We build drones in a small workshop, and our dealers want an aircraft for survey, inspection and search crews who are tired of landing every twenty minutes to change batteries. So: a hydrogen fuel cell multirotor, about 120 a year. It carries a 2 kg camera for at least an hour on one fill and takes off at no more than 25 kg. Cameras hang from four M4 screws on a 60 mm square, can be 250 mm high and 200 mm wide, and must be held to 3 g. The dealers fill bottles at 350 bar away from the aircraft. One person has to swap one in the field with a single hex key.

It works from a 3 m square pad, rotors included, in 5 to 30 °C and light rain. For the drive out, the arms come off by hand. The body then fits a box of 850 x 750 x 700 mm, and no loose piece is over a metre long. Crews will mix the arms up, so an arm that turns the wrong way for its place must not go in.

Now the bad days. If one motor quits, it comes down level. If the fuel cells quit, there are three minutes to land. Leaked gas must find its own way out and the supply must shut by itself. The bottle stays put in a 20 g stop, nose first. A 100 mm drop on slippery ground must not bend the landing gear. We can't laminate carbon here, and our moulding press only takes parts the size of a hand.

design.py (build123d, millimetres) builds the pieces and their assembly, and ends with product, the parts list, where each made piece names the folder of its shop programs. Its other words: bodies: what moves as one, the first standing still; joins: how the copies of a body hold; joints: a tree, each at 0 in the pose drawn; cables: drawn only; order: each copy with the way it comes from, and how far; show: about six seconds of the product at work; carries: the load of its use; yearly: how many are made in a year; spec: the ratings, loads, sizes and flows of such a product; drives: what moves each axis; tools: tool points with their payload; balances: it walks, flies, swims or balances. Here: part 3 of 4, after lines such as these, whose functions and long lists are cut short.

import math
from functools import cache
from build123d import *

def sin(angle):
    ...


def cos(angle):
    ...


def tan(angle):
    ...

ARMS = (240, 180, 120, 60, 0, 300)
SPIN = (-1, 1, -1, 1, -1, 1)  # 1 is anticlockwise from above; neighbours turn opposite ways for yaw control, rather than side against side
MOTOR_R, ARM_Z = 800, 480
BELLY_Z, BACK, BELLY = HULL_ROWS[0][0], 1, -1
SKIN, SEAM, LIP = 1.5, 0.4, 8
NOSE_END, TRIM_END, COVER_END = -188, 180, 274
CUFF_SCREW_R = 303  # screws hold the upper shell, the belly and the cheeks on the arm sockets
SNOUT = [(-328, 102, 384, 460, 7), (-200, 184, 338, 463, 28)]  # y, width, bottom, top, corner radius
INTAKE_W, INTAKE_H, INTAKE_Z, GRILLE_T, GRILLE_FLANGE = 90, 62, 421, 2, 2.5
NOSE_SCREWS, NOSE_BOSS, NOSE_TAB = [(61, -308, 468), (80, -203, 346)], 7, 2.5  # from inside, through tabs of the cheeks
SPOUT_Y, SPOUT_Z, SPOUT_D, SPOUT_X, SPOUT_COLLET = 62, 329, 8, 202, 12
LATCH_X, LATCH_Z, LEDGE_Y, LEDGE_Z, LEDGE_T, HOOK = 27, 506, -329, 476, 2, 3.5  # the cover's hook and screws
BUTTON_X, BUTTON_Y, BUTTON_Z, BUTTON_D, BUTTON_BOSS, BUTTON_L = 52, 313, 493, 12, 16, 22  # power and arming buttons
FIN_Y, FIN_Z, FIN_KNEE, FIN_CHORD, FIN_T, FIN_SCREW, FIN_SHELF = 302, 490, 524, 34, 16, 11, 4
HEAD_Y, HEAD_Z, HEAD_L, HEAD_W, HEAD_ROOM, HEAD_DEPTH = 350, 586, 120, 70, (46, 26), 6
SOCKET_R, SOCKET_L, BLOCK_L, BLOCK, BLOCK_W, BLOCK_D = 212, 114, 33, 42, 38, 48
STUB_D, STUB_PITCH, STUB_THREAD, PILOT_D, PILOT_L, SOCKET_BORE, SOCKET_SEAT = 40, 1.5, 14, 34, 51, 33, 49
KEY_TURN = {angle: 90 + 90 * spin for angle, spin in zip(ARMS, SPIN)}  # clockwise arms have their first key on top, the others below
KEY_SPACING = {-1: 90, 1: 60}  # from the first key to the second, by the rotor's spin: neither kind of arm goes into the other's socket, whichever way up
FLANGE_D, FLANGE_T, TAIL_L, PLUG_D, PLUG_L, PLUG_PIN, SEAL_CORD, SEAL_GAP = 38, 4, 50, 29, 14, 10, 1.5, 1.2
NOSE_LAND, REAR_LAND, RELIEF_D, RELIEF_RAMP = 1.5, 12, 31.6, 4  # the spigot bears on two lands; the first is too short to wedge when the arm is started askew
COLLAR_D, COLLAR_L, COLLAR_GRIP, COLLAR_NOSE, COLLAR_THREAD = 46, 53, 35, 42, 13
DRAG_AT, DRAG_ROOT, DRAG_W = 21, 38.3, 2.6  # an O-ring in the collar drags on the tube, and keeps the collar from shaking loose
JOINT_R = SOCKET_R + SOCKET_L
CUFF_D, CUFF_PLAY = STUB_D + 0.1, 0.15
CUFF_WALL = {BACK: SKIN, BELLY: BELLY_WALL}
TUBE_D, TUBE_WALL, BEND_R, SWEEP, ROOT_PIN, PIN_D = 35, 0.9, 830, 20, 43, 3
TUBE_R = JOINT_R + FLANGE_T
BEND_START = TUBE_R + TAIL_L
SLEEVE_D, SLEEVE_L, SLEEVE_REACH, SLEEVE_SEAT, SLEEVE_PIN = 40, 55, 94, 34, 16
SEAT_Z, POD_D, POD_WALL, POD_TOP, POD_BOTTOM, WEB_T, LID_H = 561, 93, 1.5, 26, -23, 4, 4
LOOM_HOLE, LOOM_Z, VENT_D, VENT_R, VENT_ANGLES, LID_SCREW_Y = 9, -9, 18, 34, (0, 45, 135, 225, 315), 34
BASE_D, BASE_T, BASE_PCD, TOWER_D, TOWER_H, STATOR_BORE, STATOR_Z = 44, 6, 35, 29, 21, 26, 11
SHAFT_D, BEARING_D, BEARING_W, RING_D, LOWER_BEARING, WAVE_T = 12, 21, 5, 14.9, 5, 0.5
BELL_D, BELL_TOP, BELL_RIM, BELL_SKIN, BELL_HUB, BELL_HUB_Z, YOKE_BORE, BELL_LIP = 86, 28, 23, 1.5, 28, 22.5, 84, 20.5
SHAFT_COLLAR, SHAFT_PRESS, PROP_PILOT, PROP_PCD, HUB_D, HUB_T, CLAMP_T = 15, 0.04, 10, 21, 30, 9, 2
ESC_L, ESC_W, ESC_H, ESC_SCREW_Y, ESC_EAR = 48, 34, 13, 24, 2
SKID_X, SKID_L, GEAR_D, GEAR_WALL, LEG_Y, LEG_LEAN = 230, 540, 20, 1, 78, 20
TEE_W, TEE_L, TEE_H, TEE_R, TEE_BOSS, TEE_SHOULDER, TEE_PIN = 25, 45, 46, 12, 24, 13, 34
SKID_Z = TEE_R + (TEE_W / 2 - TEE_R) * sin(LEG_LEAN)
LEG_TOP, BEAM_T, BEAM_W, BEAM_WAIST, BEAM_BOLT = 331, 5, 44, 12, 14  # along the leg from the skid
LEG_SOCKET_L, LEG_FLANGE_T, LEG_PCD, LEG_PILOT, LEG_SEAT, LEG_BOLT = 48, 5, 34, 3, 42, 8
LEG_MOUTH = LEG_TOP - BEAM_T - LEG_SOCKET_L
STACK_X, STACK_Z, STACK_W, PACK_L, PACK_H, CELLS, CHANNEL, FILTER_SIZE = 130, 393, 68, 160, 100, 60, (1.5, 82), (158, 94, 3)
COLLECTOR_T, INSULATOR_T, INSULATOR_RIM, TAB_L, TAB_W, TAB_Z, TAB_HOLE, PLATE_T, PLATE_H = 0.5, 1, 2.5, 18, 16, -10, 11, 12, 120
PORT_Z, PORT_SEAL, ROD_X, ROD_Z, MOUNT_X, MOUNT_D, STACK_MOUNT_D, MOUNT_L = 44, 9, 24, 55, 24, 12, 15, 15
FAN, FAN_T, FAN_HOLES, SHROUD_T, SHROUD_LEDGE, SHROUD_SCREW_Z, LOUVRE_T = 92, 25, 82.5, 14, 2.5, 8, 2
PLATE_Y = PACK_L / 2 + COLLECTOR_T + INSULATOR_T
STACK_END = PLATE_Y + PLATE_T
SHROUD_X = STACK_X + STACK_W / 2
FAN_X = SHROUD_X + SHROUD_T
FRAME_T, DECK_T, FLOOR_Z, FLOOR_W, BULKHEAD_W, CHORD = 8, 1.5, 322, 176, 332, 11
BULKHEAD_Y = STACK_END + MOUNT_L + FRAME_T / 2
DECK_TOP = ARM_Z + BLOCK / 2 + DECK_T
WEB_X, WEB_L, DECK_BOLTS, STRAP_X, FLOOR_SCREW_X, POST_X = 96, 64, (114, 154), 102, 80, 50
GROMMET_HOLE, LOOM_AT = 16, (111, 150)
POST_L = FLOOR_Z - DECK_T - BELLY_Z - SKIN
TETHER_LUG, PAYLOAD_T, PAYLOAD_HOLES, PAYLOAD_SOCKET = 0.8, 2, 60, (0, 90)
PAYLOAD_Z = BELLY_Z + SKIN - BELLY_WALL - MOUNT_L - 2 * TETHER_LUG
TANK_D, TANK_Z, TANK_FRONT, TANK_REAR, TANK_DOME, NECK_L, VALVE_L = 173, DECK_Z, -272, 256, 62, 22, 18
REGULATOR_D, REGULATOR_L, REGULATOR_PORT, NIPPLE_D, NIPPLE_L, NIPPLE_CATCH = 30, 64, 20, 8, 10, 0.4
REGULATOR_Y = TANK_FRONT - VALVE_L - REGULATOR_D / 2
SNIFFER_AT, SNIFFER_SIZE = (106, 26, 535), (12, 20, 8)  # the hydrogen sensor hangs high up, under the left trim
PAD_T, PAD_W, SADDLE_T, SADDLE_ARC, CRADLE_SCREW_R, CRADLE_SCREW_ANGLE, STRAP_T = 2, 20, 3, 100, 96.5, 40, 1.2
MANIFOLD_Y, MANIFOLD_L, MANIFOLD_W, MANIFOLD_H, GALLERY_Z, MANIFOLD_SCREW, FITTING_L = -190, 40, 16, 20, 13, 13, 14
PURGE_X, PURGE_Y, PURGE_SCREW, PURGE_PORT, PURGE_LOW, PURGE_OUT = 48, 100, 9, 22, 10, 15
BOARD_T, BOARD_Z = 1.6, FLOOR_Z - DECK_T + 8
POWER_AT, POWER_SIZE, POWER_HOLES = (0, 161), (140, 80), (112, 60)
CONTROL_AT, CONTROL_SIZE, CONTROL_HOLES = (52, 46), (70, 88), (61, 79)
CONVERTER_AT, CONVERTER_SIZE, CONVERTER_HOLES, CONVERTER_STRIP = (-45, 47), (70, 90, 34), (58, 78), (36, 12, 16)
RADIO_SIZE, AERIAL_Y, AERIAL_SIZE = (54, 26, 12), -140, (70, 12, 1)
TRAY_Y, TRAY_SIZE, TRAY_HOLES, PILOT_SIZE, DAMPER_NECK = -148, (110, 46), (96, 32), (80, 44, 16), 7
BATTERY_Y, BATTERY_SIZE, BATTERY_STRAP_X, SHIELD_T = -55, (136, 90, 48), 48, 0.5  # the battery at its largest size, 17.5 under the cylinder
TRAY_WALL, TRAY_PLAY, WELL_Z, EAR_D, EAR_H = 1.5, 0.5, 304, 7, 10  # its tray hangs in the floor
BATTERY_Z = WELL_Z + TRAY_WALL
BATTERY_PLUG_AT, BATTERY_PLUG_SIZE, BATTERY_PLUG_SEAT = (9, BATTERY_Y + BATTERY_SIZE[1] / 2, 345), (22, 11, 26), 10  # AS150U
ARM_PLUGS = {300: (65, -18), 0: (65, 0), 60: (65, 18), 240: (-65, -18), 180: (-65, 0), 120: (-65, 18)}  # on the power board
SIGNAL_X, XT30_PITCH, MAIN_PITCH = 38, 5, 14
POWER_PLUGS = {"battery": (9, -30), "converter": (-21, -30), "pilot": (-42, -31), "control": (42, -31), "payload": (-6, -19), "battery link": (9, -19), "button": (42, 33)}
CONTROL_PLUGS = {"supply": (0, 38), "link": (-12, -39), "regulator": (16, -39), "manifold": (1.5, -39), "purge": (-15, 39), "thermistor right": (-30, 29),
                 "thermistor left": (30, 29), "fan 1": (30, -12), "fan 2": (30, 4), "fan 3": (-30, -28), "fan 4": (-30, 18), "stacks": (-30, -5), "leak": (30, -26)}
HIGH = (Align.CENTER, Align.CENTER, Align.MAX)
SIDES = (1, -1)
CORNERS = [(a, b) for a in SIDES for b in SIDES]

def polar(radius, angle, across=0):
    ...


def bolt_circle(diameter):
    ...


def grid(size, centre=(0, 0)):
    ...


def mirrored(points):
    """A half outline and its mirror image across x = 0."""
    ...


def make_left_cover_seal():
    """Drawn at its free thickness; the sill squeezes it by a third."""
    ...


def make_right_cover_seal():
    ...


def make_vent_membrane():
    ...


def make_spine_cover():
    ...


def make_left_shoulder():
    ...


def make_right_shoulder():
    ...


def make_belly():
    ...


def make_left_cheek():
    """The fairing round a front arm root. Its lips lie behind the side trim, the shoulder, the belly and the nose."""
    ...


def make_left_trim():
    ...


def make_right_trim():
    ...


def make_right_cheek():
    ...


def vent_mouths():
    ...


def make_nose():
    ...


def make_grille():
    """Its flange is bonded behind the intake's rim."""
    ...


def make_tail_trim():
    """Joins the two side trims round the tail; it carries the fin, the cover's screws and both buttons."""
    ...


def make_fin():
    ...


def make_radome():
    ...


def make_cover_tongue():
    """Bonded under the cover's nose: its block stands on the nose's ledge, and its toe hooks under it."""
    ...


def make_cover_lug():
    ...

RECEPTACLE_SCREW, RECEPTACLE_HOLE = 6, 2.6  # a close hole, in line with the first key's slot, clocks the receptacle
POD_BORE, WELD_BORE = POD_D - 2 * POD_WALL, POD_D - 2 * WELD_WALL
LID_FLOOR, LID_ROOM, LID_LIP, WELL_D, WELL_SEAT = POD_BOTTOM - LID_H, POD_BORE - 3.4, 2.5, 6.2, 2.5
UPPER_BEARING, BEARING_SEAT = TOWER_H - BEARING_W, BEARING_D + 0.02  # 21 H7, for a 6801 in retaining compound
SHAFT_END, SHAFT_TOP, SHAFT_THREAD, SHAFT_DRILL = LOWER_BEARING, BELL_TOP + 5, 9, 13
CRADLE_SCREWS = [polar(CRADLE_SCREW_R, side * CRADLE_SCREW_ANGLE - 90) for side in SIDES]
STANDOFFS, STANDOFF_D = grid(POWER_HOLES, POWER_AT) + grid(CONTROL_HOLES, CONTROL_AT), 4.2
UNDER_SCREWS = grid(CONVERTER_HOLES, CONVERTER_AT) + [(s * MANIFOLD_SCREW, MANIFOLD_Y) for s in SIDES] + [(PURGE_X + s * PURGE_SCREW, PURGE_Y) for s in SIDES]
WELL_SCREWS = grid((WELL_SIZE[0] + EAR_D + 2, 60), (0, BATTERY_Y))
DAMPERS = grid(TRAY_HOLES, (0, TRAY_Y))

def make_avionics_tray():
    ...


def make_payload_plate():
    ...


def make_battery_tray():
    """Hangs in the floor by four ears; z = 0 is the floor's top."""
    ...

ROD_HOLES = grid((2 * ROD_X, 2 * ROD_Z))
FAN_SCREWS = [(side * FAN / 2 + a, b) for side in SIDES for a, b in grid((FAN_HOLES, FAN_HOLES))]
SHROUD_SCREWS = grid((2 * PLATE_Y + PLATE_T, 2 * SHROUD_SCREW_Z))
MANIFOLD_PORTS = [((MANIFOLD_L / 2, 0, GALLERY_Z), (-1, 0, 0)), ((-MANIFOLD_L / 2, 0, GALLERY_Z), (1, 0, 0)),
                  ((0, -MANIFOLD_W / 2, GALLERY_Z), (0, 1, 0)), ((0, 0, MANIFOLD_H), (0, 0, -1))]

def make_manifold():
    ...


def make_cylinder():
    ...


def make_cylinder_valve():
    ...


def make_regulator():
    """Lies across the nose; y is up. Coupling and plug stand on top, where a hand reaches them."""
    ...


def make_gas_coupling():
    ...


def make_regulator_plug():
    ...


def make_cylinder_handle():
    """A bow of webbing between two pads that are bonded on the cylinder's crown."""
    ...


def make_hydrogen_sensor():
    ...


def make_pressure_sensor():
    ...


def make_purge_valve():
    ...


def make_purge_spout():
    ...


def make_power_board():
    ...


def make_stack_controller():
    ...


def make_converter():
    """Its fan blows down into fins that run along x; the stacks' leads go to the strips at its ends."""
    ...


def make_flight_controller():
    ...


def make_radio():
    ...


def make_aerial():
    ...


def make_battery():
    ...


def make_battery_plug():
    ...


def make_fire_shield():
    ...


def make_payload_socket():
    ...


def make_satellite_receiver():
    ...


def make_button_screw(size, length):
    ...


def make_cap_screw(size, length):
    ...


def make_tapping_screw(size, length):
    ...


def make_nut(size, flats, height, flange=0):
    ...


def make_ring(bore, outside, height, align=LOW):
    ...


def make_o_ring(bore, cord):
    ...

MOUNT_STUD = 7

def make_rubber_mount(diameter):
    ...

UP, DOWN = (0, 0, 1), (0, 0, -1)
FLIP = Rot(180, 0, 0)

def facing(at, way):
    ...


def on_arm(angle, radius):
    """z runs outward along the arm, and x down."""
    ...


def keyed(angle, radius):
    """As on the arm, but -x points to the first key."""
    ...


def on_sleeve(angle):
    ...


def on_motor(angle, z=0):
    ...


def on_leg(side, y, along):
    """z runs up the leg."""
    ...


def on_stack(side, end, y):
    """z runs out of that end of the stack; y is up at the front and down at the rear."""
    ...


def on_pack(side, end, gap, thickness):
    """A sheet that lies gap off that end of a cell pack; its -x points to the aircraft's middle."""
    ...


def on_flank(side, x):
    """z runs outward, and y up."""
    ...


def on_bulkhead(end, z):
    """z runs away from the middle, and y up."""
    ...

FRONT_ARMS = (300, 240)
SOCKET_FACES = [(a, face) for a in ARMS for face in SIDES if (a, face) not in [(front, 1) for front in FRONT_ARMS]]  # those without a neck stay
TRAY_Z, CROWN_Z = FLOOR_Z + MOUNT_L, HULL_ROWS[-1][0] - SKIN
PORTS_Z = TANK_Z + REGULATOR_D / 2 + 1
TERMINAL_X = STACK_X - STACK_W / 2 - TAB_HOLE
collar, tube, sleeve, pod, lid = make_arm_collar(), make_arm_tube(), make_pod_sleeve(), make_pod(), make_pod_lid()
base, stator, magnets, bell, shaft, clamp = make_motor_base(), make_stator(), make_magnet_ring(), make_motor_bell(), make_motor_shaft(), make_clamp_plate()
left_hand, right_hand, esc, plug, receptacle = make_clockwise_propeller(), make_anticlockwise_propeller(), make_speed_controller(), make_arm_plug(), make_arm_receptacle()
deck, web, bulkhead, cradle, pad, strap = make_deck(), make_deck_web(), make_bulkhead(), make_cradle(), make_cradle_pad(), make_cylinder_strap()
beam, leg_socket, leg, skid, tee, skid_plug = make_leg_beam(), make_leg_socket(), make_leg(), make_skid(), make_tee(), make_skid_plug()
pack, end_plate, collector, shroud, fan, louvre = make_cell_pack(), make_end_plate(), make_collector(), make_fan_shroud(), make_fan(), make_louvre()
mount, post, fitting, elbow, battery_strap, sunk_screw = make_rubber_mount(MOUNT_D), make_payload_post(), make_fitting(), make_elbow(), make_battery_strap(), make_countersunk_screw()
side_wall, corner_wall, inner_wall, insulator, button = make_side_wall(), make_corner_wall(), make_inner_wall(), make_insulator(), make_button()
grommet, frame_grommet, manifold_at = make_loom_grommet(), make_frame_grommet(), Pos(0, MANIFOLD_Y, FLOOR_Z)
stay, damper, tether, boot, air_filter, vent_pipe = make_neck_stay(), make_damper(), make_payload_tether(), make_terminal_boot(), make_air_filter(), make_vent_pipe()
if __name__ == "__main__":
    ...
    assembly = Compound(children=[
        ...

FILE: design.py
        *[on_arm(a, JOINT_R - PILOT_L - SEAL_GAP / 2) * make_o_ring(PLUG_D, SEAL_CORD) for a in ARMS],  # Arm seal
        *[keyed(a, JOINT_R - PILOT_L) * plug for a in ARMS],  # Arm plug
        *[keyed(a, JOINT_R - PILOT_L) * facing((-RELIEF_D / 2, 0, PLUG_PIN), (1, 0, 0)) * make_ring(0, PIN_D, 6) for a in ARMS],  # Plug pin
        *[on_arm(a, JOINT_R - COLLAR_THREAD) * collar for a in ARMS],  # Arm collar
        *[on_arm(a, JOINT_R - COLLAR_THREAD + DRAG_AT + DRAG_W / 2) * make_o_ring(TUBE_D, 2) for a in ARMS],  # Collar ring
        *[Rot(0, 0, a) * Pos(TUBE_R, 0, ARM_Z) * tube for a in ARMS],  # Arm tube
        *[on_arm(a, TUBE_R + ROOT_PIN) * facing((TUBE_D / 2, 0, 0), (-1, 0, 0)) * make_ring(0, PIN_D, 6) for a in ARMS],  # Root pin
        *[on_sleeve(a) * facing((SLEEVE_D / 2, 0, SLEEVE_PIN), (-1, 0, 0)) * make_ring(0, PIN_D, 6) for a in ARMS],  # Sleeve pin
        *[on_sleeve(a) * sleeve for a in ARMS],  # Pod sleeve
        *[on_motor(a) * pod for a in ARMS],  # Pod
        *[on_motor(a, LOOM_Z) * facing((0.3 - POD_BORE / 2, 0, 0), (-1, 0, 0)) * grommet for a in ARMS],  # Loom grommet
        *[on_motor(a) * lid for a in ARMS],  # Pod lid
        *[on_motor(a, -WEB_T - WELL_SEAT) * Pos(0, s * LID_SCREW_Y) * FLIP * make_button_screw(3, 6) for a in ARMS for s in SIDES],  # Lid screw
        *[on_motor(a, -WEB_T) * FLIP * esc for a in ARMS],  # Speed controller
        *[on_motor(a, -WEB_T - ESC_EAR) * Pos(0, s * ESC_SCREW_Y) * FLIP * make_button_screw(3, 6) for a in ARMS for s in SIDES],  # Controller screw
        *[on_motor(a) * base for a in ARMS],  # Motor base
        *[on_motor(a, -WEB_T + 0.1) * Pos(p) * FLIP * sunk_screw for a in ARMS for p in bolt_circle(BASE_PCD)],  # Motor screw
        *[on_motor(a, STATOR_Z) * stator for a in ARMS],  # Stator
        *[on_motor(a, z) * make_ring(RING_D + 0.3, BEARING_D, BEARING_W) for a in ARMS for z in (LOWER_BEARING, UPPER_BEARING)],  # Bearing outer ring
        *[on_motor(a, z) * make_ring(SHAFT_D, RING_D, BEARING_W) for a in ARMS for z in (LOWER_BEARING, UPPER_BEARING)],  # Bearing inner ring
        *[on_motor(a) * shaft for a in ARMS],  # Motor shaft
        *[on_motor(a) * bell for a in ARMS],  # Motor bell
        *[on_motor(a) * magnets for a in ARMS],  # Magnet ring
        *[on_motor(a, TOWER_H) * make_ring(SHAFT_D + 0.2, RING_D, WAVE_T) for a in ARMS],  # Wave washer
        *[on_motor(a, SHAFT_END - 1.2) * make_ring(5.3, 15, 1.2) for a in ARMS],  # Shaft washer
        *[on_motor(a, SHAFT_END - 1.2) * FLIP * make_button_screw(5, 8) for a in ARMS],  # Shaft screw
        *[on_motor(a, BELL_TOP) * Rot(0, 0, 90) * left_hand for a in ARMS[::2]],  # Clockwise propeller
        *[on_motor(a, BELL_TOP) * Rot(0, 0, 90) * right_hand for a in ARMS[1::2]],  # Anticlockwise propeller
        *[on_motor(a, BELL_TOP + HUB_T) * clamp for a in ARMS],  # Clamp plate
        *[on_motor(a, BELL_TOP + HUB_T + CLAMP_T) * Pos(p) * make_button_screw(3, 16) for a in ARMS for p in bolt_circle(PROP_PCD)],  # Propeller screw
        *[on_leg(s, 0, LEG_TOP - BEAM_T) * beam for s in SIDES],  # Leg beam
        *[on_leg(s, e * BULKHEAD_Y, LEG_TOP - BEAM_T) * Pos(b * BEAM_BOLT, 0) * FLIP * make_button_screw(4, 16) for s, e in CORNERS for b in SIDES],  # Beam screw
        *[on_leg(s, e * LEG_Y, LEG_MOUTH) * leg_socket for s, e in CORNERS],  # Leg socket
        *[on_leg(s, e * LEG_Y, LEG_TOP) * Pos(p) * make_button_screw(4, 10) for s, e in CORNERS for p in bolt_circle(LEG_PCD)],  # Leg socket screw
        *[on_leg(s, e * LEG_Y, TEE_SHOULDER) * leg for s, e in CORNERS],  # Leg
        *[on_leg(s, e * (LEG_Y + TEE_BOSS / 2), LEG_MOUTH + LEG_BOLT) * Rot(-90 * s * e, 0, 0) * make_cap_screw(3, 30) for s, e in CORNERS],  # Leg bolt
        *[on_leg(s, e * (LEG_Y - TEE_BOSS / 2), LEG_MOUTH + LEG_BOLT) * Rot(90 * s * e, 0, 0) * make_nut(3, 5.5, 4) for s, e in CORNERS],  # Leg nut
        *[on_leg(s, e * LEG_Y, 0) * tee for s, e in CORNERS],  # Tee
        *[on_leg(s, e * LEG_Y, 0) * facing((-12, 0, 0), (1, 0, 0)) * make_ring(0, PIN_D, 24) for s, e in CORNERS],  # Skid pin
        *[on_leg(s, e * LEG_Y, TEE_PIN) * facing((0, -12, 0), (0, 1, 0)) * make_ring(0, PIN_D, 24) for s, e in CORNERS],  # Leg pin
        *[on_leg(s, 0, 0) * Rot(90, 0, 0) * skid for s in SIDES],  # Skid
        *[facing((s * SKID_X, e * SKID_L / 2, SKID_Z), (0, e, 0)) * skid_plug for s, e in CORNERS],  # Skid plug
        *[Rot(0, 0, 90 - 90 * s) * Pos(STACK_X, 0, STACK_Z) * pack for s in SIDES],  # Cell pack
        *[on_pack(s, e, 0, COLLECTOR_T) * collector for s, e in CORNERS],  # Collector
        *[on_pack(s, e, COLLECTOR_T, INSULATOR_T) * insulator for s, e in CORNERS],  # Insulator
        *[on_stack(s, e, (PACK_L / 2 + PLATE_Y) / 2) * Pos(0, b * PORT_Z) * make_o_ring(5, 2) for s, e in CORNERS for b in SIDES],  # Port seal
        *[on_stack(s, e, PLATE_Y) * end_plate for s, e in CORNERS],  # End plate
        *[on_stack(s, 1, 100) * Pos(p) * make_ring(0, 4, 200, HIGH) for s in SIDES for p in ROD_HOLES],  # Tie rod
        *[on_stack(s, e, STACK_END) * Pos(p) * make_nut(4, 7, 4.6, 10) for s, e in CORNERS for p in ROD_HOLES],  # Tie rod nut
        *[facing((s * TERMINAL_X, e * PACK_L / 2, STACK_Z + TAB_Z), (0, -e, 0)) * make_button_screw(4, 6) for s, e in CORNERS],  # Terminal screw
        *[facing((s * TERMINAL_X, e * (PLATE_Y - INSULATOR_T), STACK_Z + TAB_Z), (0, e, 0)) * make_nut(4, 7, 4.6, 10) for s, e in CORNERS],  # Terminal nut
        *[on_pack(s, e, 0, COLLECTOR_T) * Pos(TERMINAL_X - STACK_X, TAB_Z, COLLECTOR_T / 2) * boot for s, e in CORNERS],  # Terminal boot
        *[on_flank(s, STACK_X - STACK_W / 2) * air_filter for s in SIDES],  # Air filter
        *[on_stack(s, e, STACK_END) * Pos(b * MOUNT_X, 0) * make_rubber_mount(STACK_MOUNT_D) for s, e in CORNERS for b in SIDES],  # Stack mount
        *[on_stack(s, e, BULKHEAD_Y + FRAME_T / 2) * Pos(b * MOUNT_X, 0) * make_button_screw(4, 14) for s, e in CORNERS for b in SIDES],  # Stack screw
        *[on_stack(s, -1, STACK_END) * Pos(0, PORT_Z) * fitting for s in SIDES],  # Inlet fitting
        *[on_stack(s, 1, STACK_END) * Pos(0, PORT_Z) * Rot(0, 0, 90 + 90 * s) * elbow for s in SIDES],  # Outlet elbow
        *[on_flank(s, SHROUD_X) * shroud for s in SIDES],  # Fan shroud
        *[on_flank(s, SHROUD_X + SHROUD_LEDGE) * Pos(p) * make_button_screw(3, 8) for s in SIDES for p in SHROUD_SCREWS],  # Shroud screw
        *[on_flank(s, FAN_X) * Pos(b * FAN / 2, 0) * fan for s, b in CORNERS],  # Fan
        *[on_flank(s, FAN_X + FAN_T) * Pos(p) * make_tapping_screw(3.5, 32) for s in SIDES for p in FAN_SCREWS if abs(p[0]) > FAN / 2],  # Fan screw
        *[on_flank(s, FAN_X + FAN_T) * louvre for s in SIDES],  # Louvre
        *[on_flank(s, FAN_X + FAN_T + LOUVRE_T) * Pos(p) * make_tapping_screw(3.5, 35) for s in SIDES for p in FAN_SCREWS if abs(p[0]) < FAN / 2],  # Louvre screw
        *[on_bulkhead(e, TANK_Z) * cradle for e in SIDES],  # Cradle
        *[on_bulkhead(e, TANK_Z) * Pos(x, y, FRAME_T / 2 + SADDLE_T) * make_button_screw(3, 10) for e in SIDES for x, y in CRADLE_SCREWS],  # Cradle screw
        *[on_bulkhead(e, TANK_Z) * pad for e in SIDES],  # Cradle pad
        Pos(0, 0, TANK_Z) * make_cylinder(),  # Cylinder-1
        Pos(0, TANK_FRONT, TANK_Z) * Rot(90, 0, 0) * make_cylinder_valve(),  # Cylinder valve-1
        Pos(0, TANK_FRONT - VALVE_L, TANK_Z) * Rot(90, 0, 0) * make_regulator(),  # Regulator-1
        *[Pos(at) * vent_pipe for at in vent_mouths()],  # Vent pipe
        Pos(-REGULATOR_PORT, REGULATOR_Y, PORTS_Z) * Rot(0, 0, 180) * make_gas_coupling(),  # Gas coupling-1
        Pos(REGULATOR_PORT, REGULATOR_Y, PORTS_Z) * make_regulator_plug(),  # Regulator plug-1
        Pos(0, 0, TANK_Z + TANK_D / 2) * make_cylinder_handle(),  # Cylinder handle-1
        *[on_bulkhead(e, TANK_Z) * strap for e in SIDES],  # Cylinder strap
        *[Pos(s * STRAP_X, e * BULKHEAD_Y, DECK_TOP + STRAP_T) * make_button_screw(4, 10) for s, e in CORNERS],  # Strap screw
        manifold_at * make_manifold(),  # Manifold-1
        *[manifold_at * facing(at, -Vector(way)) * fitting for at, way in MANIFOLD_PORTS[:3]],  # Manifold fitting
        manifold_at * Pos(0, 0, MANIFOLD_H) * make_pressure_sensor(),  # Pressure sensor-1
        Pos(PURGE_X, PURGE_Y, FLOOR_Z) * make_purge_valve(),  # Purge valve-1
        facing((SPOUT_X, SPOUT_Y, SPOUT_Z), (1, 0, 0)) * make_purge_spout(),  # Purge spout-1
        *[Pos(x, y, FLOOR_Z - DECK_T) * FLIP * make_button_screw(3, 6) for x, y in UNDER_SCREWS],  # Unit screw

        *[Pos(x, y, FLOOR_Z - DECK_T) * make_ring(3, STANDOFF_D, 8) for x, y in STANDOFFS],  # Standoff
        *[Pos(x, y, BOARD_Z + BOARD_T) * make_button_screw(3, 6) for x, y in STANDOFFS],  # Board screw
        Pos(*POWER_AT, BOARD_Z) * make_power_board(),  # Power board-1
        Pos(*CONTROL_AT, BOARD_Z) * make_stack_controller(),  # Stack controller-1
        Pos(*CONVERTER_AT, FLOOR_Z) * make_converter(),  # Converter-1
        Pos(0, TRAY_Y, TRAY_Z) * FLIP * make_radio(),  # Radio-1
        Pos(0, AERIAL_Y, BELLY_Z + SKIN) * make_aerial(),  # Aerial-1
        *[Pos(x, y, FLOOR_Z) * damper for x, y in DAMPERS],  # Tray mount
        Pos(0, TRAY_Y, TRAY_Z) * make_avionics_tray(),  # Avionics tray-1
        Pos(0, TRAY_Y, TRAY_Z + DECK_T) * make_flight_controller(),  # Flight controller-1
        Pos(0, BATTERY_Y, FLOOR_Z) * make_battery_tray(),  # Battery tray-1
        *[Pos(x, y, FLOOR_Z - DECK_T) * FLIP * make_tapping_screw(2.9, 9.5) for x, y in WELL_SCREWS],  # Battery tray screw
        Pos(0, BATTERY_Y, BATTERY_Z) * make_battery(),  # Battery-1
        Pos(0, BATTERY_Y, BATTERY_Z + BATTERY_SIZE[2]) * make_fire_shield(),  # Fire shield-1
        Pos(BATTERY_PLUG_AT) * Rot(-90, 0, 0) * make_battery_plug(),  # Battery plug-1
        *[Pos(s * BATTERY_STRAP_X, BATTERY_Y, WELL_Z) * battery_strap for s in SIDES],  # Battery strap
        Pos(*PAYLOAD_SOCKET, FLOOR_Z - DECK_T) * make_payload_socket(),  # Payload socket-1
        Pos(*PAYLOAD_SOCKET, FLOOR_Z) * make_nut(BUTTON_D, 14, 2.5),  # Socket nut-1
        *[Pos(s * POST_X, e * BULKHEAD_Y, PAYLOAD_Z + TETHER_LUG + MOUNT_L) * FLIP * mount for s, e in CORNERS],  # Payload mount
        *[Pos(s * POST_X, e * BULKHEAD_Y, PAYLOAD_Z + TETHER_LUG) * Rot(0, 0, 90 + 90 * s) * tether for s, e in CORNERS],  # Payload tether
        Pos(0, 0, PAYLOAD_Z - PAYLOAD_T) * make_payload_plate(),  # Payload plate-1
        *[Pos(s * POST_X, e * BULKHEAD_Y, PAYLOAD_Z - PAYLOAD_T) * FLIP * make_button_screw(4, 8) for s, e in CORNERS],  # Payload screw
        make_belly(),  # Belly-1
        make_left_shoulder(),  # Left shoulder-1
        make_right_shoulder(),  # Right shoulder-1
        *[facing((*polar(CUFF_SCREW_R, a), ARM_Z + s * (CUFF_D / 2 + CUFF_WALL[s])), (0, 0, s)) * make_button_screw(2.5, 4) for s in (BACK, BELLY) for a in ARMS[1:5]],  # Shell screw
        make_left_cheek(),  # Left cheek-1
        make_right_cheek(),  # Right cheek-1
        *[facing((*polar(CUFF_SCREW_R, a), ARM_Z - CUFF_D / 2 - CUFF_PLAY - SKIN), DOWN) * make_button_screw(2.5, 4) for a in FRONT_ARMS],  # Cheek screw
        make_nose(),  # Nose-1
        *[facing((x, y + NOSE_TAB, z), (0, 1, 0)) * make_tapping_screw(2.9, 9.5) for x, y, z in mirrored(NOSE_SCREWS)],  # Nose screw
        Pos(0, SNOUT[0][0] + SKIN, INTAKE_Z) * Rot(90, 0, 0) * make_grille(),  # Grille-1
        make_left_trim(),  # Left trim-1
        Pos(SNIFFER_AT) * make_hydrogen_sensor(),  # Hydrogen sensor-1
        make_right_trim(),  # Right trim-1
        make_tail_trim(),  # Tail trim-1
        make_fin(),  # Fin-1
        *[facing((0, FIN_Y + s * FIN_SCREW, FIN_Z - FIN_SHELF), DOWN) * make_tapping_screw(2.9, 13) for s in SIDES],  # Fin screw
        Pos(0, HEAD_Y + 8, HEAD_Z - HEAD_DEPTH) * make_satellite_receiver(),  # Satellite receiver-1
        Pos(0, HEAD_Y, HEAD_Z) * make_radome(),  # Radome-1
        facing((BUTTON_X, BUTTON_Y, BUTTON_Z), (0, 1, 0)) * button,  # Power button-1
        facing((-BUTTON_X, BUTTON_Y, BUTTON_Z), (0, 1, 0)) * button,  # Arming button-1
        *[facing((s * BUTTON_X, BUTTON_Y - BUTTON_BOSS, BUTTON_Z), (0, -1, 0)) * make_nut(BUTTON_D, 14, 2.5) for s in SIDES],  # Button nut
        make_spine_cover(),  # Spine cover-1
        make_left_cover_seal(),  # Left cover seal-1
        make_right_cover_seal(),  # Right cover seal-1
        Pos(0, 0, CROWN_Z) * make_vent_membrane(),  # Vent membrane-1
        make_cover_tongue(),  # Cover tongue-1
        make_cover_lug(),  # Cover lug-1
        *[facing((s * LATCH_X, COVER_END + SEAM, LATCH_Z), (0, 1, 0)) * make_ring(3, 4, 6, HIGH) for s in SIDES],  # Cover insert
        *[facing((s * LATCH_X, COVER_END + SEAM + 4, LATCH_Z), (0, 1, 0)) * make_cap_screw(3, 10) for s in SIDES],  # Cover screw
    ])


# ---- The product


def copies(name, count, first=1):
    return [f"{name}-{first + k}" for k in range(count)]


def share(name, n, each):
    """The copies that belong to the nth arm, side or corner."""
    return copies(name, each, each * (n - 1) + 1)


def put(names, way=None, travel=40, **more):
    return {"put": [names] if isinstance(names, str) else names, **({} if way is None else {"from": list(way), "travel": travel}), **more}


def group(name, *steps):
    return {"group": name, "steps": list(steps)}


def made(name, material, finish, **more):
    return {name: {"folder": name.lower().replace(" ", "_"), "material": material, "finish": finish, **more}}


def bought(name, what, finish=None, material=None, grams=None, *threads, **more):
    given = {"finish": finish, "material": material, "grams": grams, "threads": list(threads)}
    return {name: {"bought": what, **{key: value for key, value in given.items() if value}, **more}}


def thread(male, d, pitch, start, end):
    return {"male": male, "d": d, "pitch": pitch, "from": list(start), "to": list(end)}


def stud(d, pitch, length):
    return thread(True, d, pitch, (0, 0, 0), (0, 0, -length))


def tapped(d, pitch, z0, z1, at=(0, 0)):
    return thread(False, d, pitch, (*at, z0), (*at, z1))


ALU, STRONG, BLACK, BRIGHT = "aluminium 6061-T6", "aluminium 7075-T6", "#2a2a2c anodised aluminium", "anodised aluminium"
WHITE, DARK, BLUE, SOOT = "#f4f4f4", "#38383a", "#6e7b89", "#18181a"
MOTOR = "frameless outrunner motor 8108, 100 rpm/V, 48 V 900 W"
PIECES = {
    **made("Spine cover", "ASA", WHITE + " plastic"), **made("Belly", "ASA", DARK + " plastic"),
    **made("Left shoulder", "ASA", DARK + " plastic"), **made("Right shoulder", "ASA", DARK + " plastic"),
    **made("Left cheek", "PA12", BLUE + " paint"), **made("Right cheek", "PA12", BLUE + " paint"), **made("Nose", "PA12", WHITE + " paint"),
    **made("Left trim", "PA12", BLUE + " paint"), **made("Right trim", "PA12", BLUE + " paint"), **made("Tail trim", "PA12", BLUE + " paint"),
    **made("Fin", "PA12", WHITE + " paint"), **made("Radome", "PA12", WHITE + " paint"),
    **made("Grille", "PA12", SOOT + " plastic"), **made("Louvre", "PA12", SOOT + " plastic"), **made("Pod lid", "ASA", "#2a2a2c plastic"),
    **made("Cover tongue", "PA12", "white plastic"), **made("Cover lug", "PA12", "white plastic"),
    **made("Fan shroud", "PA12", "black plastic"), **made("Cradle", "PA12", "black plastic"), **made("Battery tray", "PA12", "black plastic"),
    **made("Cradle pad", "rubber EPDM", "black rubber"),
    **made("Floor", STRONG, BLACK), **made("Bulkhead", ALU, BLACK), **made("Deck", STRONG, BLACK), **made("Deck web", ALU, BLACK),
    **made("Side wall", STRONG, BLACK), **made("Corner wall", STRONG, BLACK), **made("Inner wall", STRONG, BLACK),
    **made("Avionics tray", ALU, BLACK), **made("Payload plate", ALU, BLACK), **made("Neck stay", STRONG, BLACK), **made("Neck yoke", ALU, BLACK),
    **made("Vent pipe", "stainless steel 316", "stainless steel"),
    **{name: entry for hand in ("Clockwise", "Anticlockwise") for name, entry in
       made(f"{hand} socket", ALU, BLACK, threads=[thread(True, STUB_D, STUB_PITCH, (0, 0, SOCKET_L), (0, 0, SOCKET_L - STUB_THREAD))]).items()},
    **made("Arm collar", ALU, BLACK, threads=[tapped(STUB_D, STUB_PITCH, 0, COLLAR_THREAD)]),
    **made("Clockwise spigot", ALU, BRIGHT), **made("Anticlockwise spigot", ALU, BRIGHT), **made("Arm tube", ALU, BLACK), **made("Pod sleeve", ALU, BLACK), **made("Pod", ALU, BLACK),
    **made("Motor base", ALU, BRIGHT), **made("Motor bell", STRONG, BRIGHT), **made("Motor shaft", "stainless steel 303", "stainless steel"), **made("Clamp plate", ALU, BLACK),
    **made("Leg beam", STRONG, BLACK), **made("Leg socket", ALU, BRIGHT), **made("Leg", STRONG, BLACK), **made("Skid", STRONG, BLACK), **made("Tee", ALU, BRIGHT),
    **made("End plate", STRONG, BRIGHT), **made("Insulator", "PET", "white plastic"), **made("Collector", "copper", "gold"), **made("Manifold", ALU, BRIGHT),
    **made("Power board", "FR4", "green"), **made("Stack controller", "FR4", "green"),
    **bought("Stator", MOTOR, "copper", "copper", 128),
    **bought("Magnet ring", MOTOR, "steel", "steel", 42),
    **bought("Bearing outer ring", "BEARING 6801"), **bought("Bearing inner ring", "BEARING 6801"),
    **bought("Wave washer", "wave spring washer 12.2 x 14.9, free height 1.2", "steel", "spring steel", 0.3, flexible=True),
    **bought("Shaft washer", "ISO 7093 large washer 5.3 x 15 x 1.2", "stainless steel", "stainless steel", 1.4),
    **bought("Clockwise propeller", "carbon propeller 27 x 8.8, clockwise", "#434345 plastic", "carbon fibre", 78),
    **bought("Anticlockwise propeller", "carbon propeller 27 x 8.8, anticlockwise", "#434345 plastic", "carbon fibre", 78),
    **bought("Speed controller", "sensorless speed controller 80 V 40 A, freewheeling (it feeds nothing back), potted, with thermal pad and two mounting ears", BLACK, "aluminium", 42),
    **bought("Arm plug", "circular plug insert, 2 x 30 A + 2 signal poles", "yellow plastic", "PA6", 11),
    **bought("Arm receptacle", "circular receptacle insert, 2 x 30 A + 2 signal poles, contacts floating 0.5", "yellow plastic", "PA6", 12,
             thread(False, 2.5, 0.45, (-PILOT_D / 2, 0, RECEPTACLE_SCREW), (6 - PILOT_D / 2, 0, RECEPTACLE_SCREW))),
    **bought("Arm seal", "ORING 29x1.5"), **bought("Collar ring", "ORING 35x2"), **bought("Port seal", "ORING 5x2"),
    **bought("Cell pack", "open-cathode PEM fuel cell pack, 60 cells, 37 V 39 A 1450 W, with thermistor", "#55585c paint", "stainless steel", 915),
    **bought("Air filter", "reticulated filter foam 158 x 94 x 3 with a peel-off adhesive rim", "black foam", "foam", 2),
    **bought("Terminal boot", "insulating boot for a 16 mm terminal tab", "black rubber", "rubber", 1.5),
    **bought("Fan", "fan 92 x 25, 48 V 36 W, 4.2 m3/min free, 320 Pa shut", "black plastic", "PBT", 120),
    **bought("Cylinder", "carbon-wrapped hydrogen cylinder 9 L, 350 bar, M18 x 1.5 neck with a mounting groove", "#303236 plastic", "carbon fibre", 3800,
             thread(False, 18, 1.5, (0, TANK_FRONT, 0), (0, TANK_FRONT + 22, 0))),
    **bought("Cylinder valve", "hydrogen cylinder check valve 350 bar with thermal relief device and filling port", "stainless steel", "stainless steel", 150,
             stud(18, 1.5, 18), tapped(14, 1.5, VALVE_L, VALVE_L - 10)),
    **bought("Regulator", "two-stage hydrogen regulator 350 to 0.5 bar with piped relief valve, normally closed solenoid 12 V 2 W and pressure transducer", BRIGHT, "aluminium", 280,
             stud(14, 1.5, 9)),
    **bought("Gas coupling", "self-sealing quick coupling, angled, for 6 mm hose", "nickel", "aluminium", 10),
    **bought("Regulator plug", "sealed snap-in plug, angled, 5 poles", "black plastic", "PA6", 4),
    **bought("Cylinder handle", "bond-on webbing handle 20 x 160", "black fabric", "fabric", 6),
    **bought("Hydrogen sensor", "hydrogen sensor 0 to 4 %, 5 V 0.1 W", "black plastic", "ABS", 4),
    **bought("Vent membrane", "self-adhesive vent membrane 16 x 34, water-repellent polyester", "white plastic", "PET", 0.2),
    **{name: entry for side in ("Left", "Right") for name, entry in bought(f"{side} cover seal", "self-adhesive EPDM foam strip 2.5 x 1.5", "black foam", "foam", 0.5).items()},
    **bought("Cylinder strap", "webbing strap 20 mm with cam buckle and eyelets", "black fabric", "fabric", 22),
    **bought("Battery strap", "hook-and-loop strap 17 x 350", "red fabric", "fabric", 5),
    **bought("Inlet fitting", "push-in fitting M5 with sealing ring, for 6 mm hose", "nickel", "brass", 5, stud(5, 0.8, 3.5)),
    **bought("Manifold fitting", "push-in fitting M5 with sealing ring, for 6 mm hose", "nickel", "brass", 5, stud(5, 0.8, 3.5)),
    **bought("Outlet elbow", "push-in swivel elbow M5 with sealing ring, for 4 mm hose", "nickel", "brass", 6, stud(5, 0.8, 3.5)),
    **bought("Pressure sensor", "pressure sensor 0 to 1 bar, M5 with sealing ring, 5 V", "stainless steel", "stainless steel", 12, stud(5, 0.8, 3.5)),
    **bought("Purge valve", "solenoid purge valve 12 V 2 W, normally closed, two inlets", "blue plastic", "PBT", 40, *(tapped(3, 0.5, 0, 6, (s * PURGE_SCREW, 0)) for s in SIDES)),
    **bought("Purge spout", "drain nipple 8 mm with push-in collet for 4 mm hose", "light grey plastic", "POM", 3),
    **bought("Converter", "two-channel buck-boost DC/DC converter with its own fan, 2 x 30 to 65 V 40 A in, 50.4 V 64 A out; each channel has a fuse, reverse blocking, "
             "an enable input and monitor outputs for volts and amps", BRIGHT, "aluminium", 340,
             *(tapped(3, 0.5, 0, 6, p) for p in grid(CONVERTER_HOLES))),
    **bought("Battery", "cased lithium polymer battery 12S 44.4 V 3.5 Ah 30 C with protection, charge limiter, electronic main switch, fuse, thermistor, gauge and AS150U socket",
             "#2b4a8a plastic", "lithium polymer", 950),
    **bought("Battery plug", "AS150U plug, 2 x 70 A (140 A peak) + 4 signal poles", "black plastic", "PA6", 14),
    **bought("Fire shield", "mica sheet 140 x 94 x 0.5", "#b9ac94 paint", "mica", 14),
    **bought("Payload socket", "sealed panel socket M12 x 0.75, 4 poles, 60 V 3 A", "black plastic", "PA6", 6, thread(True, BUTTON_D, 0.75, (0, 0, 8), (0, 0, 0))),
    **bought("Payload tether", "stainless wire rope 1.5 with two M4 ring lugs", "stainless steel", "stainless steel", 1.5),
    **bought("Tray mount", "hollow silicone damping ball 13 x 15 for 7 mm holes, 0.4 N/mm", "#4aa3df rubber", "silicone", 1),  # 108 g on four: 19 Hz, against 45 and 90 Hz in hover
    **bought("Flight controller", "flight controller 5 V 2 W with inertial sensors and barometer", "#d96a1c plastic", "ABS", 60),
    **bought("Radio", "telemetry and control radio 5 V 1 W", "black plastic", "ABS", 28),
    **bought("Aerial", "self-adhesive flat aerial with coaxial lead", "black plastic", "FR4", 3),
    **bought("Satellite receiver", "satellite receiver with compass 5 V 0.5 W", "green", "FR4", 24),
    **bought("Arming button", "sealed arming button M12 x 0.75, 5 V", "red plastic", "PA6", 5, stud(BUTTON_D, 0.75, BUTTON_L)),
    **bought("Power button", "sealed latching button M12 x 0.75, two poles, 60 V 0.5 A", "black plastic", "PA6", 6, stud(BUTTON_D, 0.75, BUTTON_L)),
    **{name: entry for kind in ("Button", "Socket") for name, entry in
       bought(f"{kind} nut", "panel nut M12 x 0.75", "nickel", "brass", 1.2, tapped(BUTTON_D, 0.75, 0, 2.5)).items()},
    **bought("Loom grommet", "rubber cable sleeve 9 x 7.6 with a lip", "black rubber", "rubber", 0.2),
    **{name: entry for kind in ("Deck", "Wall") for name, entry in bought(f"{kind} grommet", "rubber grommet 12 x 16 x 1.5", "black rubber", "rubber", 1.2).items()},
    **bought("Skid plug", "ribbed tube plug 20 x 1", "black rubber", "rubber", 3),
    **bought("Payload post", "hexagon spacer M4 x 20, male and female", BRIGHT, "aluminium", 3, stud(4, 0.7, 10), tapped(4, 0.7, POST_L, POST_L - 9)),
    **{name: entry for kind, d, shore, grams in (("Stack", STACK_MOUNT_D, 55, 6), ("Payload", MOUNT_D, 40, 4)) for name, entry in
       bought(f"{kind} mount", f"rubber bobbin mount {d} x {MOUNT_L}, {shore} Shore A, M4 male and female", "black rubber", "rubber", grams,
              stud(4, 0.7, MOUNT_STUD), tapped(4, 0.7, MOUNT_L, MOUNT_L - 7)).items()},
    **{name: entry for kind in ("Tie rod", "Terminal") for name, entry in
       bought(f"{kind} nut", "DIN 6923 flange nut M4", "stainless steel", "stainless steel", 1.2, tapped(4, 0.7, 0, 4.6)).items()},
    # Screws that go into metal are set with threadlocker, except the cover's. Deck bolts are class 12.9 at 3.5 N m, tie rods at 0.9 N m.
    **{name: {"bought": size} for name, size in {
        "Floor screw": "ISO7380 M4x10", "Deck bolt": "ISO4762 M4x55", "Socket screw": "ISO7380 M4x8", "Key pin": "ISO2338 4x6", "Plug pin": "ISO2338 3x6",
        "Receptacle screw": "ISO7380 M2.5x6", "Stay screw": "ISO7380 M4x10", "Yoke screw": "ISO7380 M3x8", "Cheek screw": "ISO7380 M2.5x4", "Nose screw": "TAPPING 2.9x9.5", "Root pin": "ISO2338 3x6",
        "Sleeve pin": "ISO2338 3x6", "Lid screw": "ISO7380 M3x6", "Motor screw": "ISO10642 M4x10", "Shaft screw": "ISO7380 M5x8", "Propeller screw": "ISO7380 M3x16",
        "Beam screw": "ISO7380 M4x16", "Leg socket screw": "ISO7380 M4x10", "Leg bolt": "ISO4762 M3x30", "Leg nut": "ISO10511 M3", "Skid pin": "ISO2338 3x24",
        "Leg pin": "ISO2338 3x24", "Tie rod": "ROD M4x200", "Terminal screw": "ISO7380 M4x6", "Stack screw": "ISO7380 M4x14", "Shroud screw": "ISO7380 M3x8",
        "Fan screw": "TAPPING 3.5x32", "Louvre screw": "TAPPING 3.5x35", "Cradle screw": "ISO7380 M3x10", "Strap screw": "ISO7380 M4x10", "Unit screw": "ISO7380 M3x6",
        "Standoff": "STANDOFF M3x8", "Board screw": "ISO7380 M3x6", "Battery tray screw": "TAPPING 2.9x9.5", "Payload screw": "ISO7380 M4x8",
        "Fin screw": "TAPPING 2.9x13", "Controller screw": "ISO7380 M3x6", "Shell screw": "ISO7380 M2.5x4", "Cover insert": "INSERT M3x6", "Cover screw": "ISO4762 M3x10"}.items()},
}

SIX, FOUR, TWO = range(1, 7), range(1, 5), range(1, 3)


def handed(name, n):
    """The nth arm's copy of a piece that is made in two hands."""
    return f"{'Anticlockwise' if SPIN[n - 1] > 0 else 'Clockwise'} {name}-{(n + 1) // 2}"


def rotor(n):
    single = ("Motor bell", "Magnet ring", "Motor shaft", "Wave washer", "Shaft washer", "Shaft screw", "Clamp plate")
    return [*(f"{name}-{n}" for name in single), *share("Bearing inner ring", n, 2), handed("propeller", n), *share("Propeller screw", n, 4)]


def walls(n):
    return [*share("Side wall", n, 2), *share("Corner wall", n, 2), f"Inner wall-{n}"]


ARM_JOINS = [("Arm tube", "Pod sleeve", "glue"), ("Sleeve pin", "Pod sleeve", "glue"),
             ("Pod sleeve", "Pod", "weld"),  # TIG, a 2.5 fillet fused to its root all round the saddle, in a jig that holds both bores; the pod's seat and bore are milled true afterwards
             ("Loom grommet", "Pod", "press"), ("Stator", "Motor base", "glue"), ("Motor shaft", "Motor bell", "press"), ("Magnet ring", "Motor bell", "glue")]
SHELL_JOINS = [("Grille-1", "Nose-1"), ("Hydrogen sensor-1", "Left trim-1"),
               *((f"{side} shoulder-1", lip) for side in ("Left", "Right") for lip in (f"{side} trim-1", "Tail trim-1")),
               ("Aerial-1", "Belly-1"), ("Radome-1", "Fin-1"), ("Satellite receiver-1", "Fin-1"),
               *((f"{name}-1", "Spine cover-1") for name in ("Cover tongue", "Cover lug", "Left cover seal", "Right cover seal", "Vent membrane"))]
JOINS = [
    *([f"{a}-{n}", f"{b}-{n}", how] for n in SIX for a, b, how in ARM_JOINS),
    *([f"{name}-{n}", handed("spigot", n), "glue"] for n in SIX for name in ("Plug pin", "Arm plug", "Arm tube", "Root pin")),
    *([key, handed("spigot", n), "glue"] for n in SIX for key in share("Key pin", n, 2)),
    *([ring_, f"Motor base-{n}", "glue"] for n in SIX for ring_ in share("Bearing outer ring", n, 2)),
    *([wall, deck_, "glue"] for n in TWO for wall in walls(n) for deck_ in share("Deck", n, 2)),
    *([f"{name}-{n}", f"Tee-{n}", "glue"] for n in FOUR for name in ("Leg", "Leg pin", "Skid pin")),
    *([f"{name}-{n}", f"Skid-{(n + 1) // 2}", how] for n in FOUR for name, how in (("Tee", "glue"), ("Skid plug", "press"))),
    *([f"Cradle pad-{n}", f"Cradle-{n}", "glue"] for n in TWO),
    *([f"Cover insert-{n}", "Cover lug-1", "press"] for n in TWO),  # melted in with a hot tip
    *([f"{name} strap-{n}", held, "tie"] for name, held in (("Battery", "Battery tray-1"), ("Cylinder", "Cylinder-1")) for n in TWO),  # closed by hook and loop and by a cam buckle
    *([name, "Floor-1", "press"] for name in copies("Standoff", 8)),
    *([a, b, "glue"] for a, b in SHELL_JOINS),
    ["Radio-1", "Avionics tray-1", "glue"], ["Flight controller-1", "Avionics tray-1", "glue"],  # stuck on with foam tape
    ["Purge spout-1", "Belly-1", "glue"], ["Cylinder handle-1", "Cylinder-1", "glue"], ["Fire shield-1", "Battery-1", "glue"],
    *([f"Air filter-{n}", f"Cell pack-{n}", "glue"] for n in TWO),
    *([f"Terminal boot-{n}", f"Terminal nut-{n}", "snap"] for n in FOUR),
    ["Vent pipe-1", "Cylinder valve-1", "crimp"], ["Vent pipe-2", "Regulator-1", "crimp"],  # by the ferrules of their compression ports
    ["Battery plug-1", "Battery-1", "press"],
    ["Gas coupling-1", "Regulator-1", "snap"], ["Regulator plug-1", "Regulator-1", "snap"],  # their sprung latches are drawn as beads
]

FORE, AFT = (0, -1, 0), (0, 1, 0)


def down_leg(side, way=1):
    return way * side * sin(LEG_LEAN), 0, -way * cos(LEG_LEAN)


def beam_steps(n, s):
    corners = (2 * n - 1, 2 * n)
    return [group(f"beam {n}", put(f"Leg beam-{n}"), put(share("Leg socket", n, 2), down_leg(s), 20), put([c for k in corners for c in share("Leg socket screw", k, 4)], down_leg(s, -1), 20)),
            put(f"@beam {n}", down_leg(s)), put(share("Beam screw", n, 4), down_leg(s), 25)]


def stack_steps(n, s):
    ends = [(2 * n - 1, AFT), (2 * n, FORE)]
    inner = [put(f"Cell pack-{n}"), put(f"Air filter-{n}", (-s, 0, 0), 10)]
    for k, way in ends:
        inner += [put(f"Collector-{k}", way), put(f"Insulator-{k}", way), put(share("Port seal", k, 2), way), put(f"End plate-{k}", way),
                  put(f"Terminal screw-{k}", -Vector(way), 15), put(f"Terminal nut-{k}", way, 15), put(f"Terminal boot-{k}", (-s, 0, 0), 25)]
    inner.append(put(share("Tie rod", n, 4), AFT, 210))
    for k, way in ends:
        inner += [put(share("Tie rod nut", k, 4), way, 15), put(share("Stack mount", k, 2), way, 15)]
    out = (s, 0, 0)
    inner += [put(f"Inlet fitting-{n}", FORE, 15), put(f"Outlet elbow-{n}", AFT, 15), put(f"Fan shroud-{n}", out), put(share("Shroud screw", n, 4), out, 25),
              put(f"Fan-{2 * n - 1}", out), put(f"Fan-{2 * n}", out), put(share("Fan screw", n, 4), out)]
    return [group(f"stack {n}", *inner), put(f"@stack {n}", out, 110), *(put(share("Stack screw", k, 2), way, 20) for k, way in ends)]


def key_side(angle, turn=0):
    """The way out of the spigot for a key that stands that far round from the first."""
    turn += KEY_TURN[angle]
    return (*polar(-sin(turn), angle + 90), cos(turn))


def socket_steps(n, angle):
    out = (*polar(1, angle), 0)
    return [group(f"socket {n}", put(handed("socket", n)), put(f"Arm receptacle-{n}", out, 75), put(f"Receptacle screw-{n}", key_side(angle), 15), put(f"Arm seal-{n}", out, 60)),
            put(f"@socket {n}", UP)]


def deck_steps(n, arms):
    below, above = ([c for k in arms if (ARMS[k - 1], face) in SOCKET_FACES for c in share("Socket screw", SOCKET_FACES.index((ARMS[k - 1], face)) + 1, 4)] for face in SIDES)
    sockets = [step for k in arms for step in socket_steps(k, ARMS[k - 1])]
    return [group(f"deck {n}", put(f"Deck-{2 * n - 1}"), put(share("Deck grommet", n, 2), UP, 10), *sockets, put(below, DOWN, 15),
                  put(f"Neck stay-{n}", DOWN, 15), put(share("Stay screw", n, 4), DOWN, 15)),
            put(f"@deck {n}", UP), put(share("Deck web", n, 2), UP, 50), put(walls(n), UP, 50), put(f"Wall grommet-{n}", (SIDES[n - 1], 0, 0), 10),
            put(f"Deck-{2 * n}", UP), put(above, UP, 15), put(share("Deck bolt", n, 4), UP, 60)]


def gear_steps(n, s):
    corners = [(2 * n - 1, AFT), (2 * n, FORE)]
    inner = [put(f"Skid-{n}")]
    for k, way in corners:
        inner += [put(f"Tee-{k}", way, 230), put(f"Skid pin-{k}", (s * cos(LEG_LEAN), 0, sin(LEG_LEAN)), 30), put(f"Leg-{k}", down_leg(s, -1)),
                  put(f"Leg pin-{k}", way, 30), put(f"Skid plug-{k}", way, 20)]
    bolts = [step for k, way in corners for step in (put(f"Leg bolt-{k}", way, 35), put(f"Leg nut-{k}", -Vector(way), 12))]
    return [group(f"gear {n}", *inner), put(f"@gear {n}", down_leg(s), 60), *bolts]


def arm_steps(n, angle):
    out, back = (*polar(1, angle), 0), (*polar(-1, angle), 0)
    along, under = Vector(*polar(cos(SWEEP), angle), sin(SWEEP)), Vector(*polar(sin(SWEEP), angle), -cos(SWEEP))
    bearings = [[f"Bearing outer ring-{k}", f"Bearing inner ring-{k}"] for k in (2 * n - 1, 2 * n)]
    return [
        group(f"pod {n}", put(f"Pod-{n}"), put(f"Pod sleeve-{n}", -along)),
        group(f"bell {n}", put(f"Motor bell-{n}"), put(f"Motor shaft-{n}", UP), put(f"Magnet ring-{n}", DOWN, 20)),
        group(f"motor {n}", put(f"Motor base-{n}"), put(bearings[0], DOWN, 20), put(bearings[1], UP, 20), put(f"Stator-{n}", UP, 20),
              put(f"Wave washer-{n}", UP, 15), put(f"@bell {n}", UP), put(f"Shaft washer-{n}", DOWN, 15), put(f"Shaft screw-{n}", DOWN, 20)),
        group(f"spigot {n}", put(handed("spigot", n)), put(f"Arm plug-{n}", back, 25), put([f"Key pin-{2 * n - 1}", f"Plug pin-{n}"], key_side(angle), 15),
              put(f"Key pin-{2 * n}", key_side(angle, KEY_SPACING[SPIN[n - 1]]), 15)),
        group(f"collar {n}", put(f"Arm collar-{n}"), put(f"Collar ring-{n}", out, 40)),
        group(f"arm {n}", put(f"Arm tube-{n}"), put(f"@collar {n}", back, 50), put(f"@spigot {n}", back, 80), put(f"Root pin-{n}", DOWN, 15),
              put(f"@pod {n}", along, 45), put(f"Sleeve pin-{n}", under, 15), put(f"@motor {n}", UP), put(share("Motor screw", n, 4), DOWN, 35),
              put(f"Loom grommet-{n}", path=[[*polar(10, angle), 0], [0, 0, -25]]), put(f"Speed controller-{n}", DOWN, 30), put(share("Controller screw", n, 2), DOWN, 30),
              put(f"Pod lid-{n}", DOWN, 30), put(share("Lid screw", n, 2), DOWN, 30)),
        put(f"@arm {n}", out, 70),  # pushed home, then the collar is screwed on by hand
        put(handed("propeller", n), UP, 20), put(f"Clamp plate-{n}", UP, 20), put(share("Propeller screw", n, 4), UP, 25)]


ORDER = [
    put("Floor-1"), put(copies("Standoff", 8), DOWN, 15), put(copies("Bulkhead", 2), UP), put(copies("Floor screw", 4), DOWN, 20), put(copies("Payload post", 4), DOWN, 20),
    *beam_steps(1, 1), *beam_steps(2, -1),
    put(["Power board-1", "Stack controller-1"], UP), put(copies("Board screw", 8), UP, 15),
    group("manifold", put("Manifold-1"), *(put(f"Manifold fitting-{k + 1}", -Vector(way), 15) for k, (_, way) in enumerate(MANIFOLD_PORTS[:3])), put("Pressure sensor-1", UP, 15)),
    put("@manifold", UP), put(["Converter-1", "Purge valve-1"], UP), put(copies("Unit screw", 8), DOWN, 15), put("Payload socket-1", DOWN, 15), put("Socket nut-1", UP, 15),
    group("avionics", put("Avionics tray-1"), put("Radio-1", DOWN, 15), put("Flight controller-1", UP)),
    put(copies("Tray mount", 4), UP, 10), put("@avionics", UP),
    *(step for n, way in ((1, AFT), (2, FORE)) for step in (put(f"Cradle-{n}", way), put(share("Cradle screw", n, 2), way, 20), put(f"Cradle pad-{n}", UP))),
    put("Battery tray-1", UP), put(copies("Battery tray screw", 4), DOWN, 15),
    *deck_steps(1, (4, 5, 6)), *deck_steps(2, (1, 2, 3)), *stack_steps(1, 1), *stack_steps(2, -1), put("Neck yoke-1", DOWN), put(copies("Yoke screw", 4), UP, 15),
    group("battery", put("Battery-1"), put("Fire shield-1", UP)), put("@battery", UP, 260), put(copies("Battery strap", 2), in_place="threaded"), put("Battery plug-1", AFT, 12),
    put("Left cheek-1", (*polar(1, 300), 0), 110), put("Right cheek-1", (*polar(1, 240), 0), 110), put(copies("Cheek screw", 2), DOWN, 15),
    group("nose", put("Nose-1"), put("Grille-1", AFT, 150)), put("@nose", FORE, 170), put(copies("Nose screw", 4), AFT, 12),
    # In service the cover comes off, coupling and plug are pulled from the regulator and the buckles opened; the cylinder lifts out by its handle, and then the battery.
    group("cylinder", put("Cylinder-1"), put("Cylinder handle-1", UP, 10), put("Cylinder valve-1", FORE, 25), put("Regulator-1", FORE, 20), put(copies("Vent pipe", 2), DOWN, 15)),
    put("@cylinder", UP, 220), put(["Gas coupling-1", "Regulator plug-1"], UP, 15),
    put(copies("Cylinder strap", 2), in_place="threaded"), put(copies("Strap screw", 4), UP, 15),
    # Purge hose and aerial lead are long enough to be plugged in while the belly hangs 120 below its place.
    group("belly", put("Belly-1"), put("Purge spout-1", (-1, 0, 0), 35), put("Aerial-1", UP)), put("@belly", DOWN, 230), put(share("Shell screw", 2, 4), DOWN, 15),
    *(step for n, s in ((1, 1), (2, -1)) for step in (put(f"Louvre-{n}", (s, 0, 0), 50), put(share("Louvre screw", n, 4), (s, 0, 0), 45))),
    put(copies("Payload mount", 4), DOWN, 15), put(copies("Payload tether", 4), in_place="threaded"), put("Payload plate-1", DOWN, 20), put(copies("Payload screw", 4), DOWN, 15),
    group("tail", put("Tail trim-1"), put("Fin-1", UP, 50), put(copies("Fin screw", 2), DOWN, 20), put("Satellite receiver-1", UP, 20), put("Radome-1", UP, 20),
          put(["Power button-1", "Arming button-1"], AFT, 30), put(copies("Button nut", 2), FORE, 8)),
    group("upper shell", put("@tail"), put(["Left trim-1", "Right trim-1"], UP), put("Hydrogen sensor-1", DOWN, 15), put(["Left shoulder-1", "Right shoulder-1"], UP, 70)),
    put("@upper shell", UP, 130), put(share("Shell screw", 1, 4), UP, 15),
    *gear_steps(1, 1), *gear_steps(2, -1),
    *(step for n, angle in zip(SIX, ARMS) for step in arm_steps(n, angle)),
    group("cover", put("Spine cover-1"), put("Cover tongue-1", DOWN), put("Cover lug-1", DOWN), put(copies("Cover insert", 2), AFT, 10),
          put(["Left cover seal-1", "Right cover seal-1", "Vent membrane-1"], DOWN)),
    put("@cover", turn={"at": [0, LEDGE_Y - 10, ARM_Z], "axis": [1, 0, 0], "angle": 4}, path=[[0, HOOK + 1.5, 0], [0, 0, 130]]), put(copies("Cover screw", 2), AFT, 45),
]


def lay(d, finish, *points):
    """A cable along straight runs; its corners are rounded to a little over three diameters, or to the fourth number of a point."""
    path = [Vector(p[:3]) for p in points]
    through = [(path[0], (path[1] - path[0]).normalized())]
    for before, corner, after, given in zip(path, path[1:], path[2:], points[1:]):
        a, b = (corner - before).normalized(), (after - corner).normalized()
        reach = (given[3] if len(given) > 3 else 3.3 * d) * tan(a.get_angle(b) / 2)
        through += [(corner - a * reach, a), (corner + b * reach, b)]
    through.append((path[-1], (path[-1] - path[-2]).normalized()))
    return {"d": d, "finish": finish, "through": [["airframe", list(at), list(way)] for at, way in through]}


RED, BLACK_WIRE, SIGNAL, HOSE = "red rubber", "black rubber", "white rubber", "#3f8fd0 plastic"
PAD_Z = BOARD_Z + BOARD_T


def on_power(x, y, z=PAD_Z):
    return POWER_AT[0] + x, POWER_AT[1] + y, z


def to_power(plug, z, dx=0):
    """Arrives over that plug of the power board at height z, dx from its middle, and goes down into it."""
    x, y = POWER_PLUGS[plug]
    return [on_power(x + dx, y, height) for height in (z, PAD_Z)]


def to_control(plug, z, dx=0):
    x, y = CONTROL_PLUGS[plug]
    return [(CONTROL_AT[0] + x + dx, CONTROL_AT[1] + y, height) for height in (z, PAD_Z)]


def pair(apart, *points, d=1.4):
    """Two leads side by side, as far apart as the pins of their plug; apart points from plus, the red one, to minus."""
    return [lay(d, finish, *(tuple(Vector(p) + Vector(apart) * side / 2) for p in points)) for side, finish in zip(SIDES, (BLACK_WIRE, RED))]


DROP_X = 90.5  # leads come down between the cylinder and the stacks' filters


def arm_cables(angle):
    def at(r, across, z, *radius):
        return *polar(r, angle, across), z, *radius

    x, y = ARM_PLUGS[angle]
    side, end = math.copysign(1, x), (y > 0) - (y < 0)
    knee, loom = BEND_START + BEND_R * tan(SWEEP / 2), SEAT_Z + LOOM_Z
    wires = [(3.3, RED, 1.8, -0.8, (x, y - XT30_PITCH / 2)), (3.3, BLACK_WIRE, -1.8, -0.8, (x, y + XT30_PITCH / 2)), (2, SIGNAL, 0, 2, (side * SIGNAL_X, y))]
    cables = []
    for k, (d, finish, across, up, pad_) in enumerate(wires):
        cables.append(lay(d, finish, at(JOINT_R - PILOT_L + PLUG_L, across, ARM_Z + up), at(knee, across, ARM_Z + up, BEND_R),
                          at(knee + (loom - ARM_Z) / tan(SWEEP), across, loom + up, 40), at(MOTOR_R - ESC_L / 2, across, loom + up)))
        shift, z = 3.5 * (k - 1), 370 + 4.5 * end
        start, lane = at(SOCKET_R + SOCKET_SEAT, shift, ARM_Z), [(side * (65 - shift), along, z) for along in (55, BULKHEAD_Y + 8)]
        corner = [at(SOCKET_R - 6, shift, ARM_Z), *((side * (LOOM_AT[0] - shift), end * LOOM_AT[1], height) for height in (ARM_Z, 400))]
        way = {1: [*corner, (side * 84, 176 + shift, z)], -1: [*corner, *((side * (76 - shift), along, z) for along in (-136, 0)), *lane],
               0: [at(DROP_X, shift, ARM_Z), at(DROP_X, shift, 400), (side * (72 - shift), 22, z), *lane]}[end]
        cables.append(lay(d, finish, start, *way, on_power(*pad_, z), on_power(*pad_)))
    phase_z = SEAT_Z - WEB_T - 9
    return cables + [lay(2.2, BLACK_WIRE, at(MOTOR_R + ESC_L / 2, across, phase_z), at(MOTOR_R + VENT_R, across, phase_z), at(MOTOR_R + VENT_R, across, SEAT_Z + STATOR_Z - 2.5)) for across in (-2.4, 0, 2.4)]
